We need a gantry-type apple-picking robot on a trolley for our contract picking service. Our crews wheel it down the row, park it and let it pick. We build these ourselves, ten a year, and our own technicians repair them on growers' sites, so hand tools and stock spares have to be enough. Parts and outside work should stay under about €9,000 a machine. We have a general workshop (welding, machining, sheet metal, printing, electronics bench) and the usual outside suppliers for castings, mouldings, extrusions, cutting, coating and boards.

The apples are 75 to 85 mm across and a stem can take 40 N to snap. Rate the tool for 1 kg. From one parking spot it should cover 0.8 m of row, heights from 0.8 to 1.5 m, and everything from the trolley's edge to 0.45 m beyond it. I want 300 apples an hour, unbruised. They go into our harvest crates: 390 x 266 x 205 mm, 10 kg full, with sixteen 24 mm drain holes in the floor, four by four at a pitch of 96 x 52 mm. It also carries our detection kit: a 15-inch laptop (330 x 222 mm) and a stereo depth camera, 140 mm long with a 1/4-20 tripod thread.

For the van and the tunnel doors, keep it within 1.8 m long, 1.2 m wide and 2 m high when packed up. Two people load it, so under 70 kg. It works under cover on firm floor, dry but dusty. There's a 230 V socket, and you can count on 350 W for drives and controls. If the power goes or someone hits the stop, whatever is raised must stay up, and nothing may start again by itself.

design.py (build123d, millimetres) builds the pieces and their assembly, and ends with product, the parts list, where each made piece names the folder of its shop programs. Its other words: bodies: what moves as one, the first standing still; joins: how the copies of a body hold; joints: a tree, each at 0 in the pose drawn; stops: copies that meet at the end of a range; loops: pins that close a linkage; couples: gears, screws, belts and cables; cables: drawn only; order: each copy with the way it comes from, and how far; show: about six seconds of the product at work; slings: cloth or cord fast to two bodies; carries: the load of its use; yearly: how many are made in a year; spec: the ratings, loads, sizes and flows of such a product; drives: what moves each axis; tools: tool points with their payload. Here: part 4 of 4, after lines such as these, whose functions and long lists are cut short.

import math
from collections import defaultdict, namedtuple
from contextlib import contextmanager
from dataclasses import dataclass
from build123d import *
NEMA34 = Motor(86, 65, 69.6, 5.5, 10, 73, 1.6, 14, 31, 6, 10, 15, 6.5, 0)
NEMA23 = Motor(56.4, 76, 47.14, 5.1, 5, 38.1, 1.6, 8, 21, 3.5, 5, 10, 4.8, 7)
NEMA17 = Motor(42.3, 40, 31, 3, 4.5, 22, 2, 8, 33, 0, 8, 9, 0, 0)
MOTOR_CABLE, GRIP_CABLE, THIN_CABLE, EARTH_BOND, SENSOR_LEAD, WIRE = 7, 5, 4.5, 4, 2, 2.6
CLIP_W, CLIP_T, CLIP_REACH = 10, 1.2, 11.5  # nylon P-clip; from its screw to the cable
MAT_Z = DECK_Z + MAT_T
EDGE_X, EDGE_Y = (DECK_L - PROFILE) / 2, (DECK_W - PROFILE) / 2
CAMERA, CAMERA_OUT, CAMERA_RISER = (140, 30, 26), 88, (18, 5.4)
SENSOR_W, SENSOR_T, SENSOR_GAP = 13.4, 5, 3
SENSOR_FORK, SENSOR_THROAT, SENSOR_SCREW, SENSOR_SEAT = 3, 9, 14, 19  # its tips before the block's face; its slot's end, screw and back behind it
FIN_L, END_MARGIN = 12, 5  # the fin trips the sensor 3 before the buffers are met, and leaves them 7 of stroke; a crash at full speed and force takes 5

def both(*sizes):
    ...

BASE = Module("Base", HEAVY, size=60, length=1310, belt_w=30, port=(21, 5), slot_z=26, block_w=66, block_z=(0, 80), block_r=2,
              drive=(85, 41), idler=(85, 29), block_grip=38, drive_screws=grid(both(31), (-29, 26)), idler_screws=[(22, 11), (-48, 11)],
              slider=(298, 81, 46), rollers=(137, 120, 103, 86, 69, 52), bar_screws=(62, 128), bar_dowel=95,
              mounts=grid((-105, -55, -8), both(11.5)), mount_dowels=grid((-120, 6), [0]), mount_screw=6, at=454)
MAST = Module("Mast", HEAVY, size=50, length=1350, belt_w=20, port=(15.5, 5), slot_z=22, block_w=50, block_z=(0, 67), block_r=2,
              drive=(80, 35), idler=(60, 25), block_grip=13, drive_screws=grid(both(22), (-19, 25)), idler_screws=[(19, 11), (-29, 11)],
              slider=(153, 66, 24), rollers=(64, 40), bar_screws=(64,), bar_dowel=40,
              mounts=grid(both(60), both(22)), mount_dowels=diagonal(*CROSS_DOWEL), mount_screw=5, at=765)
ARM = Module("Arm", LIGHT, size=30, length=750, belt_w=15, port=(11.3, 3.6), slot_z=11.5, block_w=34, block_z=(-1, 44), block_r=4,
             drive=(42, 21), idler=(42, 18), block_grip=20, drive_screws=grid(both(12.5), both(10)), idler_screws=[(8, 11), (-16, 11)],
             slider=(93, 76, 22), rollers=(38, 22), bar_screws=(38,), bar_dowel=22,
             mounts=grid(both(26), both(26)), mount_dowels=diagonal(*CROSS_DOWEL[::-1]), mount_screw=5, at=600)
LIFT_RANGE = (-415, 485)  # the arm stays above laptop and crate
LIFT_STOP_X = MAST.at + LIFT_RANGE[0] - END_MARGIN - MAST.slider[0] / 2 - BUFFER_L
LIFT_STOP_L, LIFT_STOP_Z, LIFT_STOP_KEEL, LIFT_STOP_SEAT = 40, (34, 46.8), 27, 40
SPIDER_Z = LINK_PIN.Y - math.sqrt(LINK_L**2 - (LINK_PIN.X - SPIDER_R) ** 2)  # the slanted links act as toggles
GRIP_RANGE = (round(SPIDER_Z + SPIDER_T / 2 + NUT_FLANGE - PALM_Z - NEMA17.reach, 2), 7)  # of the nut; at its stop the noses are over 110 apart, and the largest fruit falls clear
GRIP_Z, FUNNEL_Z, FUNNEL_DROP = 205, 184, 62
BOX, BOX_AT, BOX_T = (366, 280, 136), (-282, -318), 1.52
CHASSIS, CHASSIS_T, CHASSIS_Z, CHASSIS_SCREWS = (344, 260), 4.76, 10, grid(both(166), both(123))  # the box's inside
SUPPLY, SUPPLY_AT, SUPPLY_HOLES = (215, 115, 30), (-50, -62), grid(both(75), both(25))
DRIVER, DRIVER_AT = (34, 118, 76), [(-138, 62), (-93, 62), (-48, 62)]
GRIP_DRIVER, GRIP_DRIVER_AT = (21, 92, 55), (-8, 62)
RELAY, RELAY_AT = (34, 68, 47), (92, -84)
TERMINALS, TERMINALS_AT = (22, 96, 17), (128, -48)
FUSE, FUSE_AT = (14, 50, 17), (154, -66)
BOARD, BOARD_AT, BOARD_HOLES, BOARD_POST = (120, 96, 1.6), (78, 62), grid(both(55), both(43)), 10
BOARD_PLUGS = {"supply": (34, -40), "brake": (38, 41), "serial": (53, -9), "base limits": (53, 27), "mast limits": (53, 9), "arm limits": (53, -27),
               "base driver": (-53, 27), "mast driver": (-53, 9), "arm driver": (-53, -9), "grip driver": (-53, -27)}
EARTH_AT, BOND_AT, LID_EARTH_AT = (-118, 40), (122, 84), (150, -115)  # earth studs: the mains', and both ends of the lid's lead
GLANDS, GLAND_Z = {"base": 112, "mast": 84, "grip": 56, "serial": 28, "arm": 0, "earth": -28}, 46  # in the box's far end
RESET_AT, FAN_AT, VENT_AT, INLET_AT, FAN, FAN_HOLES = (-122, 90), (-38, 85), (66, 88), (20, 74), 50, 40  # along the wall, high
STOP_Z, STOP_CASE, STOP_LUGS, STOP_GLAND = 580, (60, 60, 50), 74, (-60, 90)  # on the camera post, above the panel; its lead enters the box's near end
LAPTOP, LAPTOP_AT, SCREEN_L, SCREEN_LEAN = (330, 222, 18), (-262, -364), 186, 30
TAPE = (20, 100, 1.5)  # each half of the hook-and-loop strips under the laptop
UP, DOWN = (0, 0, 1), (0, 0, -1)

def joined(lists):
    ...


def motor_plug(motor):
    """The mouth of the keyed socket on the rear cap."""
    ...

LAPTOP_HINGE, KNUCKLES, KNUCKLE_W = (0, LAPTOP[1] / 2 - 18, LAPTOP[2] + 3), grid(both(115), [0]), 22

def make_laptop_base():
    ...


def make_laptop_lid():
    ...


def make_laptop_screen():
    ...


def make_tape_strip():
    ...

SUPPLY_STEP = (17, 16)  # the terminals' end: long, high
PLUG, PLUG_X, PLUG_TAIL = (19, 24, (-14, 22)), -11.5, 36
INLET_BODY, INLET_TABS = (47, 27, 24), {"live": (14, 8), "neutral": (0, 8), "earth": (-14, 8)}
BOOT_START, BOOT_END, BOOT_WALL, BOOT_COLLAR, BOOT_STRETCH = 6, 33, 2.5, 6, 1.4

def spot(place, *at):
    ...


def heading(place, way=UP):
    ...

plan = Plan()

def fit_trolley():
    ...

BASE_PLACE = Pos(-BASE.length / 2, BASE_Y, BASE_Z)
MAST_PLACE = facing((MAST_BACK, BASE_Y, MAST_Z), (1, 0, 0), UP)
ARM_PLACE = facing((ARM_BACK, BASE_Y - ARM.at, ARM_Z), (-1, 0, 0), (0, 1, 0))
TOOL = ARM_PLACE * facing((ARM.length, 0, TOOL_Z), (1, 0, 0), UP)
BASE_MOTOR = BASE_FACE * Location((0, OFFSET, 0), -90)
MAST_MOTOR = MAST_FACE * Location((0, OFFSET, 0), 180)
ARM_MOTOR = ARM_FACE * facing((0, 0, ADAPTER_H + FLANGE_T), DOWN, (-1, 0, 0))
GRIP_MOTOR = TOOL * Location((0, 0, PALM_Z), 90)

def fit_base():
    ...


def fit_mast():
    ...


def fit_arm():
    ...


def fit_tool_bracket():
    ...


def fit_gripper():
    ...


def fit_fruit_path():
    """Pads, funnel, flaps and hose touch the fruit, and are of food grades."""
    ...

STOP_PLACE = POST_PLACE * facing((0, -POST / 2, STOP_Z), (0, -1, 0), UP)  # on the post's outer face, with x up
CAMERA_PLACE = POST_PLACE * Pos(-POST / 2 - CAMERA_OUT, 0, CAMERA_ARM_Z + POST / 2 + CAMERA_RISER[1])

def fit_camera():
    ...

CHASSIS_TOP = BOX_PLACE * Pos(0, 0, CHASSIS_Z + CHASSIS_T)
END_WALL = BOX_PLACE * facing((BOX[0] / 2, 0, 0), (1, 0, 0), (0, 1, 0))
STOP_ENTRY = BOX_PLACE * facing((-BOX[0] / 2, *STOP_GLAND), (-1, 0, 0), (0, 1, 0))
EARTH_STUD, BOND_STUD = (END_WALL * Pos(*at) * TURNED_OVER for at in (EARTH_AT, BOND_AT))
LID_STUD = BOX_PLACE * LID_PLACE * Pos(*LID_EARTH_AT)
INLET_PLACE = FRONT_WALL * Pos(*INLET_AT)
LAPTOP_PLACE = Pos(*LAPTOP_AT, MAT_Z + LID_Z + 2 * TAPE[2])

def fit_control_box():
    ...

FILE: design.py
def fit_laptop():
    sold_as, hinge = "laptop computer, 15 inch, with its own battery", LAPTOP_PLACE * Location(LAPTOP_HINGE, (-SCREEN_LEAN, 0, 0))
    plan.bought("Hook strip", "self-adhesive hook tape 20 wide, 3 N/cm2 in shear", make_tape_strip, material="PA6", finish="black plastic")
    plan.bought("Loop strip", "self-adhesive loop tape 20 wide, 3 N/cm2 in shear", make_tape_strip, material="PA6", finish="black plastic")
    hooks = plan.put("Hook strip", "lid", *[LAPTOP_PLACE * Pos(x, 0, -2 * TAPE[2]) for x in both(100)])
    with plan.group("laptop and loop strips", UP, 60):
        laptop = plan.put(plan.bought("Laptop", sold_as, make_laptop_base, material="ABS", finish="#33343a plastic", grams=1700), "laptop", LAPTOP_PLACE)
        back = plan.put(plan.bought("Laptop lid", sold_as, make_laptop_lid, material="ABS", finish="#26282c plastic", grams=350), "laptop", hinge, way=None)
        screen = plan.put(plan.bought("Laptop screen", sold_as, make_laptop_screen, material="PC", finish="#46505a plastic", grams=150), "laptop", hinge, way=None)
        loops = plan.put("Loop strip", "laptop", *[LAPTOP_PLACE * Pos(x, 0, -TAPE[2]) for x in both(100)], way=DOWN, travel=20)
    plan.joins += [[copy, "Box lid-1", "glue"] for copy in hooks] + [[copy, laptop, "glue"] for copy in loops]
    plan.joins += [[back, laptop, "press"], [screen, back, "glue"]]  # its own friction hinges keep the screen where it is set
    plan.joint("laptop", "trolley", LAPTOP_PLACE, UP, "slide", range=[0, 300], loose=True)  # the strips hold it on the box's lid, and it is pulled off before that opens


def travel(m):
    """The controller stops short of the limit sensors and the buffers."""
    return [math.ceil(m.stroke[0] + END_MARGIN), math.floor(m.stroke[1] - END_MARGIN)]


plan.bodies["trolley"] = []
plan.joint("traverse", "trolley", BASE_PLACE * Pos(BASE.at, 0, BASE.rod_z), (1, 0, 0), "slide", range=travel(BASE))
plan.joint("lift", "traverse", MAST_PLACE * Pos(MAST.at, 0, MAST.rod_z), (1, 0, 0), "slide", range=list(LIFT_RANGE))
plan.joint("reach", "lift", ARM_PLACE * Pos(ARM.at, 0, ARM.rod_z), (1, 0, 0), "slide", range=[-v for v in reversed(travel(ARM))])
plan.joint("grip", "reach", TOOL * Pos(0, 0, SPIDER_Z), DOWN, "slide", range=list(GRIP_RANGE))
for stage in (fit_trolley, fit_base, fit_mast, fit_arm, fit_tool_bracket, fit_fruit_path, fit_gripper, fit_camera, fit_control_box, fit_laptop):
    stage()


# ---------------------------------------------------------------- cables
EAST, WEST, NORTH, SOUTH = (1, 0, 0), (-1, 0, 0), (0, 1, 0), (0, -1, 0)
ON_DECK = MAT_Z + MOTOR_CABLE / 2 + 0.5
WORLD = Location()


def on(body, place, *points):
    """Points of a cable: x, y, z and the way it runs there, in that place's coordinates."""
    return [[body, spot(place, *at), heading(place, tuple(Vector(way).normalized()))] for *at, way in points]


def backwards(points):
    return [[body, at, [-v + 0.0 for v in way]] for body, at, way in reversed(points)]


def cable(d, colour, *runs):
    plan.cables.append({"d": d, "finish": f"{colour} rubber", "through": joined(runs)})


def from_socket(body, place, motor):
    return on(body, place, (*motor_plug(motor), SOUTH))


def down_clip(body, axis):
    return on(body, plan.clips[axis], (0, 0, CLIP_W / 2, DOWN), (0, 0, -CLIP_W / 2, DOWN))


def into_gland(name):
    return on("trolley", END_WALL, (GLANDS[name], GLAND_Z, 24, DOWN), (GLANDS[name], GLAND_Z, -9, DOWN))


def down_to(terminal, start, high, bend=12):
    """Inside the box: level at that height from the side of start, then down into a terminal."""
    x, y, z = terminal
    way = Vector(x - start[0], y - start[1]).normalized()
    return on("trolley", CHASSIS_TOP, (x - bend * way.X, y - bend * way.Y, high, way), (x, y, high - bend, DOWN), (x, y, z, DOWN))


def jumper(colour, a, b, high, d=WIRE):
    cable(d, colour, backwards(down_to(a, b, high, 4 * d)), down_to(b, a, high, 4 * d))


def board_plug(name):
    return (BOARD_AT[0] + BOARD_PLUGS[name][0], BOARD_AT[1] + BOARD_PLUGS[name][1], BOARD_POST + BOARD[2])


def terminals(size, at, ways):
    """Evenly along the top of a driver, relay or terminal strip."""
    return [(at[0], at[1] + (size[1] - 26) * ((k + 0.5) / ways - 0.5), size[2]) for k in range(ways)]


DRIVERS = {axis: terminals(size, at, 6) for axis, size, at in zip(("base", "mast", "arm", "grip"), [DRIVER] * 3 + [GRIP_DRIVER], [*DRIVER_AT, GRIP_DRIVER_AT])}


def wire_box():
    """Mains, earth, both 24 V rails, the stop circuit and the control leads."""
    live, neutral, earth, minus, plus = [(SUPPLY_AT[0] + (SUPPLY[0] - SUPPLY_STEP[0]) / 2, SUPPLY_AT[1] + y, SUPPLY_STEP[1]) for y in (-32, -22, -12, 10, 34)]
    inlet = lambda tab: on("trolley", INLET_PLACE, *[(*INLET_TABS[tab], -z, DOWN) for z in (INLET_BODY[2], BOOT_END + 1)])
    for colour, tab, terminal in (("brown", "live", live), ("blue", "neutral", neutral)):
        cable(WIRE, colour, inlet(tab), on("trolley", CHASSIS_TOP, (*terminal[:2], terminal[2] + 16, DOWN), (*terminal, DOWN)))
    stud = [(BOX[0] / 2 - BOX_T - WIRE / 2 - 0.2, EARTH_AT[0] + y, EARTH_AT[1] - CHASSIS_Z - CHASSIS_T + 4) for y in both(WIRE / 2)]
    cable(WIRE, "green", inlet("earth"), on("trolley", CHASSIS_TOP, (30, -92, 76, EAST)), down_to(stud[0], (30, -92), 58))
    jumper("green", stud[1], earth, 54)
    cable(EARTH_BOND, "green", on("trolley", END_WALL, (EARTH_AT[0] + 4, EARTH_AT[1], -3.3, (1, 0, -0.4)), (GLANDS["earth"] - 18, GLAND_Z, -27, EAST)), backwards(into_gland("earth")),
          on("trolley", WORLD, (-30, -395, ON_DECK, (1, -1.6, 0)), (-2, 3 - EDGE_Y, MAT_Z + EARTH_BOND / 2, (1, -1.6, 0))))
    ring = BOX_T + WIRE / 2 + 0.2
    cable(WIRE, "green", on("trolley", BOND_STUD, (-4, 0, ring, (-1, 0, 0.3)), (-38, -16, 22, (0, -1, 0.7))), on("lid", LID_STUD, (0, 4, ring, (0, -1, -0.3))))
    strip, fuse, supply = terminals(TERMINALS, TERMINALS_AT, 8), terminals(FUSE, FUSE_AT, 2), board_plug("supply")
    raw, fused, switched, zero = (strip[k : k + 2] for k in range(0, 8, 2))
    coil, hold, permit, first, second = ([(x + dx, y, z) for dx in both(3.5)] for x, y, z in terminals(RELAY, RELAY_AT, 5))  # the relay's coil and four contacts
    for colour, a, b in (("red", plus, raw[0]), ("black", minus, zero[0]), ("red", raw[1], first[0]), ("orange", second[0], switched[0]), ("black", coil[0], zero[0]),
                         ("red", raw[0], fuse[0]), ("yellow", fuse[1], fused[1]), ("violet", permit[0], (supply[0] + 5, *supply[1:]))):
        jumper(colour, a, b, 62)
    for colour, a, b in (("orange", first[1], second[1]), ("yellow", coil[1], hold[1])):  # links between neighbouring terminals
        x, y, z = (a[0], (a[1] + b[1]) / 2, a[2])
        cable(WIRE, colour, on("trolley", CHASSIS_TOP, (*a, UP), (x, y - 9, z + 18, UP), (x, y, z + 27, NORTH), (x, y + 9, z + 18, DOWN), (*b, DOWN)))
    entry, inside = on("trolley", STOP_ENTRY, (0, 0, 24, DOWN), (0, 0, -9, DOWN)), (-170, STOP_GLAND[0])
    cable(THIN_CABLE, "black", on("trolley", STOP_PLACE, (-STOP_CASE[0] / 2, 0, 28, WEST)), on("trolley", WORLD, (-590, -478, 520, (0.1, 0.1, -1)), (-535, -405, 325, (1, 0.7, -0.8))),
          entry, down_to(fused[0], inside, 75, 4 * THIN_CABLE))
    for terminal in (hold[0], permit[1]):  # cores that leave the stop button's lead
        cable(SENSOR_LEAD, "yellow", entry[1:], down_to(terminal, inside, 75, 10))
    reset = END_WALL * Pos(*RESET_AT, -24)
    for x, terminal in ((3, hold[0]), (-3, coil[1])):
        cable(SENSOR_LEAD, "yellow", on("trolley", reset, (x, 0, 0, DOWN)), on("trolley", CHASSIS_TOP, (*terminal[:2], terminal[2] + 6, DOWN), (*terminal, DOWN)))
    for colour, y, terminal in (("yellow", -20, fused[1]), ("black", -14, zero[1])):
        cable(1.4, colour, on("trolley", END_WALL * Pos(*FAN_AT), (y, -FAN / 2, -6, SOUTH)), down_to(terminal, (BOX[0] / 2, FAN_AT[0] + y), 30, 8))
    for colour, x, terminal in (("yellow", -5, fused[1]), ("black", 0, zero[1])):
        jumper(colour, terminal, (supply[0] + x, *supply[1:]), 40)
    for k, (axis, driver) in enumerate(DRIVERS.items()):
        jumper("orange", switched[k // 2], driver[1], 98 - 3 * k)
        jumper("black", zero[k // 2], driver[0], 98 - 3 * k)
        jumper("grey", board_plug(f"{axis} driver"), driver[4 - (k + 1) // 2], 94, 4)
    for gland, plug in (("base", "base limits"), ("mast", "mast limits"), ("mast", "brake"), ("arm", "arm limits")):  # cores that leave the motor cables
        cable(SENSOR_LEAD, "grey", into_gland(gland)[1:], down_to(board_plug(plug), (BOX[0] / 2 - 20, GLANDS[gland]), 32, 10))


def wire_sensors(m, place, body, side, motor_at, motor, leaves, via):
    """The far sensor's lead lies in a side slot up to the drive end; from there both sensors' leads go to the motor's plug."""
    half, s, leg, x = m.size / 2, -side, SENSOR_W / 2 - 2.5, SENSOR_FORK - 1.2
    end = lambda at, s: on(body, at, (x, s * leg, m.top, (0, s, 0.7)), (4, s * (half - 3), m.top + 2.5, (0, s, 0)), (5, s * (half + 6), m.top - 7, DOWN),
                           (5, s * (half + 6), m.slot_z + 9, DOWN), (14, s * (half + 2), m.slot_z, (1, -s * 0.4, 0)), (40, s * (half - m.guide.side_slot.depth + 1.3), m.slot_z, EAST))
    far, near, plug = end(place * Location((m.length, 0, 0), 180), -s), backwards(end(place, s)), on(body, place, *via) + backwards(from_socket(body, motor_at, motor))
    if m is MAST:  # the lower sensor's lead comes down inside the channel, and out beside the belt
        z = LIFT_STOP_SEAT + SENSOR_T / 2
        cable(SENSOR_LEAD, "black", far, near[:3], plug)
        cable(SENSOR_LEAD, "black", on(body, place, (LIFT_STOP_X - SENSOR_SEAT, 0, z, WEST), (LIFT_STOP_X - LIFT_STOP_L - 5, 0, z, WEST), (30, 14, z, WEST), (16, 14, z + 14, leaves)), plug)
    else:
        cable(SENSOR_LEAD, "black", far, near)
        for y in both(leg):  # the far sensor's lead runs on beside the near one's
            cable(SENSOR_LEAD, "black", on(body, place, (x, y, m.top, leaves)), plug)


def motor_cable(axis, d, *runs):
    """From a motor's socket, through its gland, over the board to its driver."""
    terminal, rise = DRIVERS[axis][5], (60, GLANDS[axis])
    cable(d, "black", *runs, into_gland(axis), on("trolley", CHASSIS_TOP, (*rise, 108, WEST)), down_to(terminal, rise, 108, 4 * d))


def wire_robot():
    """The three moving cables are of flexing grade, and their loops are a tenth longer than the farthest corner asks."""
    fixed, gland_y, gland_z = (lambda *points: on("trolley", WORLD, *points)), {name: BOX_AT[1] + y for name, y in GLANDS.items()}, MAT_Z + GLAND_Z
    wire_sensors(BASE, BASE_PLACE, "trolley", 1, BASE_MOTOR, NEMA34, (1, 0, 0.4), [(17, -12, 108, (0, -0.6, 1))])
    wire_sensors(MAST, MAST_PLACE, "traverse", -1, MAST_MOTOR, NEMA34, UP, [(16, 22, 90, UP), (14, 28, 160, UP), (-12, 32, 182, WEST)])
    wire_sensors(ARM, ARM_PLACE, "reach", -1, ARM_MOTOR, NEMA23, (0, -1, 0.7), [(6, -12, 46.5, SOUTH), (4, -21, 37, DOWN), (-2, -26, 2, (-0.5, -0.6, -1)), (-18, -62, -12, SOUTH), (-21, -128, -22, SOUTH)])
    motor_cable("base", MOTOR_CABLE, from_socket("trolley", BASE_MOTOR, NEMA34),
                fixed((-598, 36, MAT_Z + 96, (1, -0.7, -0.9)), (-450, 12, ON_DECK, (1, -0.2, 0)), (-385, -70, ON_DECK, SOUTH), (-310, -145, ON_DECK, EAST), (-150, -145, ON_DECK, EAST),
                      (-38, gland_y["base"] + 36, gland_z - 8, (0, -1, 0.3))))
    motor_cable("mast", MOTOR_CABLE, from_socket("traverse", MAST_MOTOR, NEMA34), on("traverse", plan.clips["mast"], (143, -4, 10, UP), (105, -6, 42, WEST), (38, -2, 42, WEST)),
                down_clip("traverse", "mast"), on("traverse", plan.clips["mast"], (0, -36, -75, (-0.3, -0.7, -1))),
                fixed((-215, -15, ON_DECK, WEST), (-300, -20, ON_DECK, WEST), (-345, -65, ON_DECK, SOUTH), (-300, -110, ON_DECK, EAST), (-70, -110, ON_DECK, EAST), (10, -170, ON_DECK + 6, (0, -1, 0.2))))
    motor_cable("arm", MOTOR_CABLE, from_socket("reach", ARM_MOTOR, NEMA23), on("reach", plan.clips["arm"], (33, 0, 100, DOWN)), down_clip("reach", "arm"),
                fixed((-22, -556, 340, DOWN), (40, -480, 225, (0.7, 1, -0.6)), (120, -380, ON_DECK, (0.3, 1, 0)), (152, -125, ON_DECK, NORTH), (122, -95, ON_DECK, WEST),
                      (92, -125, ON_DECK, SOUTH), (70, -270, ON_DECK, (-0.3, -1, 0)), (10, gland_y["arm"], ON_DECK + 12, (-1, 0, 0.3))))
    motor_cable("grip", GRIP_CABLE, from_socket("reach", GRIP_MOTOR, NEMA17), on("reach", plan.clips["grip"], (-18, 17, 78, (0, -0.3, -1))), down_clip("reach", "grip"),
                fixed((70, 130, 390, (0.4, -0.6, -1)), (105, 32, 260, (0.3, -0.3, -1)), (170, 28, ON_DECK, EAST), (490, 28, ON_DECK, EAST), (515, 3, ON_DECK, SOUTH), (490, -22, ON_DECK, WEST),
                      (135, -22, ON_DECK, WEST), (75, -85, ON_DECK, SOUTH), (45, -205, ON_DECK, (-0.4, -1, 0))))
    port = LAPTOP[2] / 2 + 1
    cable(THIN_CABLE, "black", on("laptop", LAPTOP_PLACE, (LAPTOP[0] / 2, 88, port, EAST)), fixed((-48, gland_y["serial"] + 4, gland_z + 40, DOWN)), into_gland("serial"),
          on("trolley", CHASSIS_TOP, (*board_plug("serial"), DOWN)))
    cable(THIN_CABLE, "black", on("trolley", CAMERA_PLACE, (0, -CAMERA[1] / 2, 6, (0.6, -1, -0.2))),
          fixed((-643, -475, 1066, (1, 0, -1)), (-602, -470, 950, DOWN), (-548, -400, 775, (0.4, 0.3, -1)), (-470, -330, 560, DOWN), (-468, -320, 390, DOWN)),
          on("laptop", LAPTOP_PLACE, (-LAPTOP[0] / 2, 44, port, EAST)))
    cable(MOTOR_CABLE, "black", on("trolley", INLET_PLACE, (PLUG_X, 0, PLUG_TAIL, UP)), fixed((-270, -545, 200, DOWN), (-190, -540, MOTOR_CABLE / 2, EAST), (230, -470, MOTOR_CABLE / 2, (1, 0.3, 0))))


wire_box()
wire_robot()


# Forces: half the holding torque is rated, all of it is peak; 2:1 to a pulley of radius 15.9 on base and mast, direct to 9.5 on the arm.
# The arm's driver is set to trip once it has pulled over 80 N for 0.1 s: 115 N at the top of the lift would raise the trolley's far side.
# The gripper's screw is sold for 200 N and locks itself. Its driver closes up to a set torque; the noses then press about 20 degrees behind the
# widest part of a fruit of 75 to 85. With 21 N each, which takes up to 280 N at the nut, they hold 57 N of pull at a friction of 0.6, or 42 N at 0.35;
# at the rated 200 N they hold only 41 N, or 30 N.
DRIVES = [
    {"joint": "traverse", "by": ["Base motor stator-1", "Base motor rotor-1"], "rated": 200, "peak": 400, "speed": 250},
    {"joint": "lift", "by": ["Mast motor stator-1", "Mast motor rotor-1"], "rated": 200, "peak": 400, "speed": 300, "brake": True},
    {"joint": "reach", "by": ["Arm motor stator-1", "Arm motor rotor-1"], "rated": 95, "peak": 185, "speed": 375},
    {"joint": "grip", "by": ["Grip motor stator-1", "Grip motor rotor-1"], "rated": 200, "peak": 300, "speed": 8},
]
# Fruit from lower down is raised to a lift of -150 before it is let go, which gives it 0.5 m of fall to the hose's crest.
SHOW = [
    {"move": {"traverse": -270, "lift": 300}, "seconds": 1.2},
    {"move": {"reach": 330}, "seconds": 0.9},
    {"move": {"grip": 4}, "seconds": 0.7},
    {"move": {"reach": 150}, "seconds": 0.5},
    {"move": {"grip": GRIP_RANGE[0], "traverse": 70, "lift": -150}, "seconds": 1.5},
    {"move": {"reach": 360}, "seconds": 0.6},
    {"move": {"grip": 4}, "seconds": 0.7},
    {"move": {"reach": 180}, "seconds": 0.5},
    {"move": {"grip": 0, "traverse": 0, "lift": 0, "reach": 0}, "seconds": 0.8},
]

if __name__ == "__main__":
    assembly = Compound(children=[
        *plan.copies("Frame rail"),  # Frame rail
        *plan.copies("End member"),  # End member
        *plan.copies("Bearer"),  # Bearer
        *plan.copies("Cap screw M6x35"),  # Cap screw M6x35
        *plan.copies("Hammer nut 8 M6"),  # Hammer nut 8 M6
        *plan.copies("Castor plate"),  # Castor plate
        *plan.copies("Button screw M6x16"),  # Button screw M6x16
        *plan.copies("Castor top"),  # Castor top
        *plan.copies("Castor fork"),  # Castor fork
        *plan.copies("Castor hub"),  # Castor hub
        *plan.copies("Castor tyre"),  # Castor tyre
        *plan.copies("Hexagon bolt M8x12"),  # Hexagon bolt M8x12
        *plan.copies("Braked castor top"),  # Braked castor top
        *plan.copies("Braked castor fork"),  # Braked castor fork
        *plan.copies("Braked castor hub"),  # Braked castor hub
        *plan.copies("Braked castor tyre"),  # Braked castor tyre
        *plan.copies("Hammer nut 8 M4"),  # Hammer nut 8 M4
        *plan.copies("Deck panel"),  # Deck panel
        *plan.copies("Button screw M6x12"),  # Button screw M6x12
        *plan.copies("Deck mat"),  # Deck mat
        *plan.copies("Base rail"),  # Base rail
        *plan.copies("Base guide rod"),  # Base guide rod
        *plan.copies("Slot bar"),  # Slot bar
        *plan.copies("Base roller bar"),  # Base roller bar
        *plan.copies("Large roller pin"),  # Large roller pin
        *plan.copies("Large roller"),  # Large roller
        *plan.copies("Large roller inner ring"),  # Large roller inner ring
        *plan.copies("Washer M5"),  # Washer M5
        *plan.copies("Button screw M5x10"),  # Button screw M5x10
        *plan.copies("Dowel pin 3x10"),  # Dowel pin 3x10
        *plan.copies("Base drive block"),  # Base drive block
        *plan.copies("Base drive pulley"),  # Base drive pulley
        *plan.copies("Base drive shaft"),  # Base drive shaft
        *plan.copies("Set screw M4x6"),  # Set screw M4x6
        *plan.copies("Bearing 6000 outer"),  # Bearing 6000 outer
        *plan.copies("Bearing 6000 inner"),  # Bearing 6000 inner
        *plan.copies("Base drive cover"),  # Base drive cover
        *plan.copies("Button screw M4x8"),  # Button screw M4x8
        *plan.copies("Limit sensor"),  # Limit sensor
        *plan.copies("Button screw M3x10"),  # Button screw M3x10
        *plan.copies("Buffer"),  # Buffer
        *plan.copies("Cap screw M5x50"),  # Cap screw M5x50
        *plan.copies("Base idler block"),  # Base idler block
        *plan.copies("Base idler"),  # Base idler
        *plan.copies("Bearing 698 outer"),  # Bearing 698 outer
        *plan.copies("Bearing 698 inner"),  # Bearing 698 inner
        *plan.copies("Shim ring 8"),  # Shim ring 8
        *plan.copies("Base idler axle"),  # Base idler axle
        *plan.copies("Cap screw M4x55"),  # Cap screw M4x55
        *plan.copies("Base idler cover"),  # Base idler cover
        *plan.copies("Base belt"),  # Base belt
        *plan.copies("Base belt keeper"),  # Base belt keeper
        *plan.copies("Base slider"),  # Base slider
        *plan.copies("Cap screw M4x20"),  # Cap screw M4x20
        *plan.copies("Base slider cap"),  # Base slider cap
        *plan.copies("Button screw M4x12"),  # Button screw M4x12
        *plan.copies("Base motor plate"),  # Base motor plate
        *plan.copies("Cap screw M4x12"),  # Cap screw M4x12
        *plan.copies("Base motor caps"),  # Base motor caps
        *plan.copies("Base motor stator"),  # Base motor stator
        *plan.copies("Base motor rotor"),  # Base motor rotor
        *plan.copies("Base motor encoder"),  # Base motor encoder
        *plan.copies("Button screw M5x25"),  # Button screw M5x25
        *plan.copies("Nut M5"),  # Nut M5
        *plan.copies("Motor pulley"),  # Motor pulley
        *plan.copies("Reduction pulley"),  # Reduction pulley
        *plan.copies("Set screw M4x20"),  # Set screw M4x20
        *plan.copies("Short belt"),  # Short belt
        *plan.copies("Base belt guard"),  # Base belt guard
        *plan.copies("Button screw M3x6"),  # Button screw M3x6
        *plan.copies("Rail foot"),  # Rail foot
        *plan.copies("Button screw M6x14"),  # Button screw M6x14
        *plan.copies("Mast rail"),  # Mast rail
        *plan.copies("Mast guide rod"),  # Mast guide rod

        *plan.copies("Lift stop"),  # Lift stop
        *plan.copies("Mast roller bar"),  # Mast roller bar
        *plan.copies("Dowel pin 2x18"),  # Dowel pin 2x18
        *plan.copies("Mast drive block"),  # Mast drive block
        *plan.copies("Mast drive pulley"),  # Mast drive pulley
        *plan.copies("Mast drive shaft"),  # Mast drive shaft
        *plan.copies("Mast drive cover"),  # Mast drive cover
        *plan.copies("Cable clip 7"),  # Cable clip 7
        *plan.copies("Button screw M4x10"),  # Button screw M4x10
        *plan.copies("Cap screw M5x45"),  # Cap screw M5x45
        *plan.copies("Mast idler block"),  # Mast idler block
        *plan.copies("Mast idler"),  # Mast idler
        *plan.copies("Mast idler axle"),  # Mast idler axle
        *plan.copies("Cap screw M4x35"),  # Cap screw M4x35
        *plan.copies("Mast idler cover"),  # Mast idler cover
        *plan.copies("Cap screw M5x25"),  # Cap screw M5x25
        *plan.copies("Mast belt"),  # Mast belt
        *plan.copies("Mast belt keeper"),  # Mast belt keeper
        *plan.copies("Mast slider"),  # Mast slider
        *plan.copies("Mast slider cap"),  # Mast slider cap
        *plan.copies("Slider side cover"),  # Slider side cover
        *plan.copies("Mast motor plate"),  # Mast motor plate
        *plan.copies("Mast motor caps"),  # Mast motor caps
        *plan.copies("Mast motor stator"),  # Mast motor stator
        *plan.copies("Mast motor rotor"),  # Mast motor rotor
        *plan.copies("Mast motor encoder"),  # Mast motor encoder
        *plan.copies("Mast motor brake"),  # Mast motor brake
        *plan.copies("Mast belt guard"),  # Mast belt guard
        *plan.copies("Hexagon bolt M3x6"),  # Hexagon bolt M3x6
        *plan.copies("Mast foot"),  # Mast foot
        *plan.copies("Dowel pin 5x16"),  # Dowel pin 5x16
        *plan.copies("Cap screw M6x20"),  # Cap screw M6x20
        *plan.copies("Cap screw M6x16"),  # Cap screw M6x16
        *plan.copies("Brace spacer"),  # Brace spacer
        *plan.copies("Cap screw M6x30"),  # Cap screw M6x30
        *plan.copies("Brace plate"),  # Brace plate
        *plan.copies("Arm rail"),  # Arm rail
        *plan.copies("Arm guide rod"),  # Arm guide rod
        *plan.copies("Arm roller bar"),  # Arm roller bar
        *plan.copies("Small roller pin"),  # Small roller pin
        *plan.copies("Small roller"),  # Small roller
        *plan.copies("Small roller inner ring"),  # Small roller inner ring
        *plan.copies("Washer M3"),  # Washer M3
        *plan.copies("Arm drive block"),  # Arm drive block
        *plan.copies("Arm drive pulley"),  # Arm drive pulley
        *plan.copies("Arm drive shaft"),  # Arm drive shaft
        *plan.copies("Set screw M3x3"),  # Set screw M3x3
        *plan.copies("Bearing 688 outer"),  # Bearing 688 outer
        *plan.copies("Bearing 688 inner"),  # Bearing 688 inner
        *plan.copies("Arm drive cover"),  # Arm drive cover
        *plan.copies("Cap screw M4x30"),  # Cap screw M4x30
        *plan.copies("Arm idler block"),  # Arm idler block
        *plan.copies("Arm idler"),  # Arm idler
        *plan.copies("Bearing 686 outer"),  # Bearing 686 outer
        *plan.copies("Bearing 686 inner"),  # Bearing 686 inner
        *plan.copies("Shim ring 6"),  # Shim ring 6
        *plan.copies("Arm idler axle"),  # Arm idler axle
        *plan.copies("Cap screw M3x25"),  # Cap screw M3x25
        *plan.copies("Arm belt"),  # Arm belt
        *plan.copies("Arm belt keeper"),  # Arm belt keeper
        *plan.copies("Arm slider"),  # Arm slider
        *plan.copies("Cap screw M3x14"),  # Cap screw M3x14
        *plan.copies("Arm slider cap"),  # Arm slider cap
        *plan.copies("Motor adapter"),  # Motor adapter
        *plan.copies("Coupling"),  # Coupling
        *plan.copies("Motor flange"),  # Motor flange
        *plan.copies("Cap screw M3x50"),  # Cap screw M3x50
        *plan.copies("Arm motor caps"),  # Arm motor caps
        *plan.copies("Arm motor stator"),  # Arm motor stator
        *plan.copies("Arm motor rotor"),  # Arm motor rotor
        *plan.copies("Arm motor encoder"),  # Arm motor encoder
        *plan.copies("Cap screw M4x10"),  # Cap screw M4x10
        *plan.copies("Cross plate"),  # Cross plate
        *plan.copies("Dowel pin 5x28"),  # Dowel pin 5x28
        *plan.copies("Cap screw M5x16"),  # Cap screw M5x16
        *plan.copies("Tool bracket"),  # Tool bracket
        *plan.copies("Button screw M3x8"),  # Button screw M3x8
        *plan.copies("Insert M3"),  # Insert M3
        *plan.copies("Insert M6"),  # Insert M6
        *plan.copies("Insert M4"),  # Insert M4
        *plan.copies("Cable clip 5"),  # Cable clip 5
        *plan.copies("Stay"),  # Stay
        *plan.copies("Nut M6"),  # Nut M6
        *plan.copies("Band clamp"),  # Band clamp
        *plan.copies("Outlet post"),  # Outlet post
        *plan.copies("Large washer M6"),  # Large washer M6
        *plan.copies("Crate"),  # Crate
        *plan.copies("Crate pad"),  # Crate pad
        *plan.copies("Wing screw"),  # Wing screw
        *plan.copies("Hose"),  # Hose
        *plan.copies("Hose cuff"),  # Hose cuff
        *plan.copies("Funnel"),  # Funnel
        *plan.copies("Outlet ring"),  # Outlet ring
        *plan.copies("Fruit buffer"),  # Fruit buffer
        *plan.copies("Motor cage"),  # Motor cage
        *plan.copies("Palm"),  # Palm
        *plan.copies("Grip motor caps"),  # Grip motor caps
        *plan.copies("Grip motor stator"),  # Grip motor stator
        *plan.copies("Grip motor rotor"),  # Grip motor rotor
        *plan.copies("Grip motor encoder"),  # Grip motor encoder
        *plan.copies("Cap screw M3x8"),  # Cap screw M3x8
        *plan.copies("Spider"),  # Spider
        *plan.copies("Lead nut"),  # Lead nut
        *plan.copies("Finger link"),  # Finger link
        *plan.copies("Large washer M3"),  # Large washer M3
        *plan.copies("Finger seat"),  # Finger seat
        *plan.copies("Finger"),  # Finger
        *plan.copies("Button screw M3x16"),  # Button screw M3x16
        *plan.copies("Finger pad"),  # Finger pad
        *plan.copies("Dowel pin 3x16"),  # Dowel pin 3x16
        *plan.copies("Camera post"),  # Camera post
        *plan.copies("Cap screw M5x30"),  # Cap screw M5x30
        *plan.copies("Hammer nut 6 M4"),  # Hammer nut 6 M4
        *plan.copies("Corner bracket"),  # Corner bracket
        *plan.copies("Button screw M4x16"),  # Button screw M4x16
        *plan.copies("Camera arm"),  # Camera arm
        *plan.copies("Camera riser"),  # Camera riser
        *plan.copies("Depth camera"),  # Depth camera
        *plan.copies("Camera end cap"),  # Camera end cap
        *plan.copies("Tripod screw"),  # Tripod screw
        *plan.copies("Stop button"),  # Stop button
        *plan.copies("Stop button head"),  # Stop button head
        *plan.copies("Control box"),  # Control box
        *plan.copies("Clinch standoff"),  # Clinch standoff
        *plan.copies("Clinch stud"),  # Clinch stud
        *plan.copies("Box stud"),  # Box stud
        *plan.copies("Earth stud"),  # Earth stud
        *plan.copies("Toothed washer"),  # Toothed washer
        *plan.copies("Earth ring terminal"),  # Earth ring terminal
        *plan.copies("Nut M4"),  # Nut M4
        *plan.copies("Chassis"),  # Chassis
        *plan.copies("Power supply"),  # Power supply
        *plan.copies("Axis driver"),  # Axis driver
        *plan.copies("Gripper driver"),  # Gripper driver
        *plan.copies("Power relay"),  # Power relay
        *plan.copies("Terminal strip"),  # Terminal strip
        *plan.copies("Fuse holder"),  # Fuse holder
        *plan.copies("Board post"),  # Board post
        *plan.copies("Controller board"),  # Controller board
        *plan.copies("Fan"),  # Fan
        *plan.copies("Cable gland"),  # Cable gland
        *plan.copies("Gland nut"),  # Gland nut
        *plan.copies("Reset button"),  # Reset button
        *plan.copies("Reset button nut"),  # Reset button nut
        *plan.copies("Mains inlet"),  # Mains inlet
        *plan.copies("Inlet boot"),  # Inlet boot
        *plan.copies("Box lid"),  # Box lid
        *plan.copies("Hinge box leaf"),  # Hinge box leaf
        *plan.copies("Hinge lid leaf"),  # Hinge lid leaf
        *plan.copies("Catch plate"),  # Catch plate
        *plan.copies("Latch base"),  # Latch base
        *plan.copies("Latch lever"),  # Latch lever
        *plan.copies("Nut M3"),  # Nut M3
        *plan.copies("Mains plug"),  # Mains plug
        *plan.copies("Large washer M5"),  # Large washer M5
        *plan.copies("Hook strip"),  # Hook strip
        *plan.copies("Laptop"),  # Laptop
        *plan.copies("Laptop lid"),  # Laptop lid
        *plan.copies("Laptop screen"),  # Laptop screen
        *plan.copies("Loop strip"),  # Loop strip
    ])

product = {
    "name": "Three-axis Cartesian apple picking robot",
    "yearly": 10,
    "pieces": plan.pieces,
    "bodies": plan.bodies,
    "joins": plan.joins,
    "joints": plan.joints,
    "stops": plan.stops,
    "loops": plan.loops,
    "couples": plan.couples,
    "drives": DRIVES,
    "tools": [{"on": "Palm-1", "at": spot(TOOL, 0, 0, GRIP_Z), "payload_kg": 1}],
    "carries": [{"on": ["Palm-1"], "newtons": 10}, {"on": ["Crate-1"], "newtons": 100}],
    "slings": [["Hose-1", "reach", "trolley"]],
    # 230 V, about 3 A at the peak: inlet with switch and T4A fuse, to the power supply; earth to the box's stud, and on to the supply, the lid and a screw of the frame.
    # 24 V, 14.6 A (red): power supply to the terminal strip, and on to the relay and the fuse holder only.
    # 24 V control, 0.9 A (yellow): behind the 2 A fuse, to the board, the fan and both contacts of the stop button.
    # The stop button's first contact feeds the relay's coil through the reset button, which a holding contact bridges: after a stop or a power cut nothing starts by itself.
    # 24 V switched, kept to 11.5 A at the peak by the controller (orange): through two of the relay's 25 A contacts in series to the four drivers.
    # 24 V permit, 0.5 A (violet): through the stop button's second contact and the relay's fourth to the brake and the board's RUN input. No driver can feed it,
    # so a stop closes the brake and removes the enables even if the relay sticks.
    # 5 V, 0.5 A and 3.3 V, 0.1 A: made on the board, for the drivers' step inputs and the microcontroller.
    # Base and mast motor (4 A), arm motor (2.8 A) with their encoders: one hybrid cable each, through a gland to its 5.6 A driver.
    # Gripper motor (1.7 A) with its encoder: a hybrid cable to its 2.2 A driver, which reports the stall on fruit or stop.
    # Each driver's grey control lead brings its alarm back to the board: any alarm halts all axes, and the mast's closes the brake without the microcontroller.
    # Six limit sensors (24 V): a three-core lead each, along the rail to their motor's plug, in its cable, to the board's opto-couplers.
    # Mast brake (0.46 A): in the mast motor's cable, to the board's MOSFET. Camera: USB to the laptop. Laptop: its own battery; RS-232 to the board.
    "cables": plan.cables,
    "order": plan.steps,
    "show": SHOW,
    "spec": {
        "grams": 50000,
        "volts": 230,
        "watts": 350,
        "loads": [{"on": "Palm-1", "newtons": 40, "way": [0, 1, 0]}],  # the pull that snaps a stem
    },
}
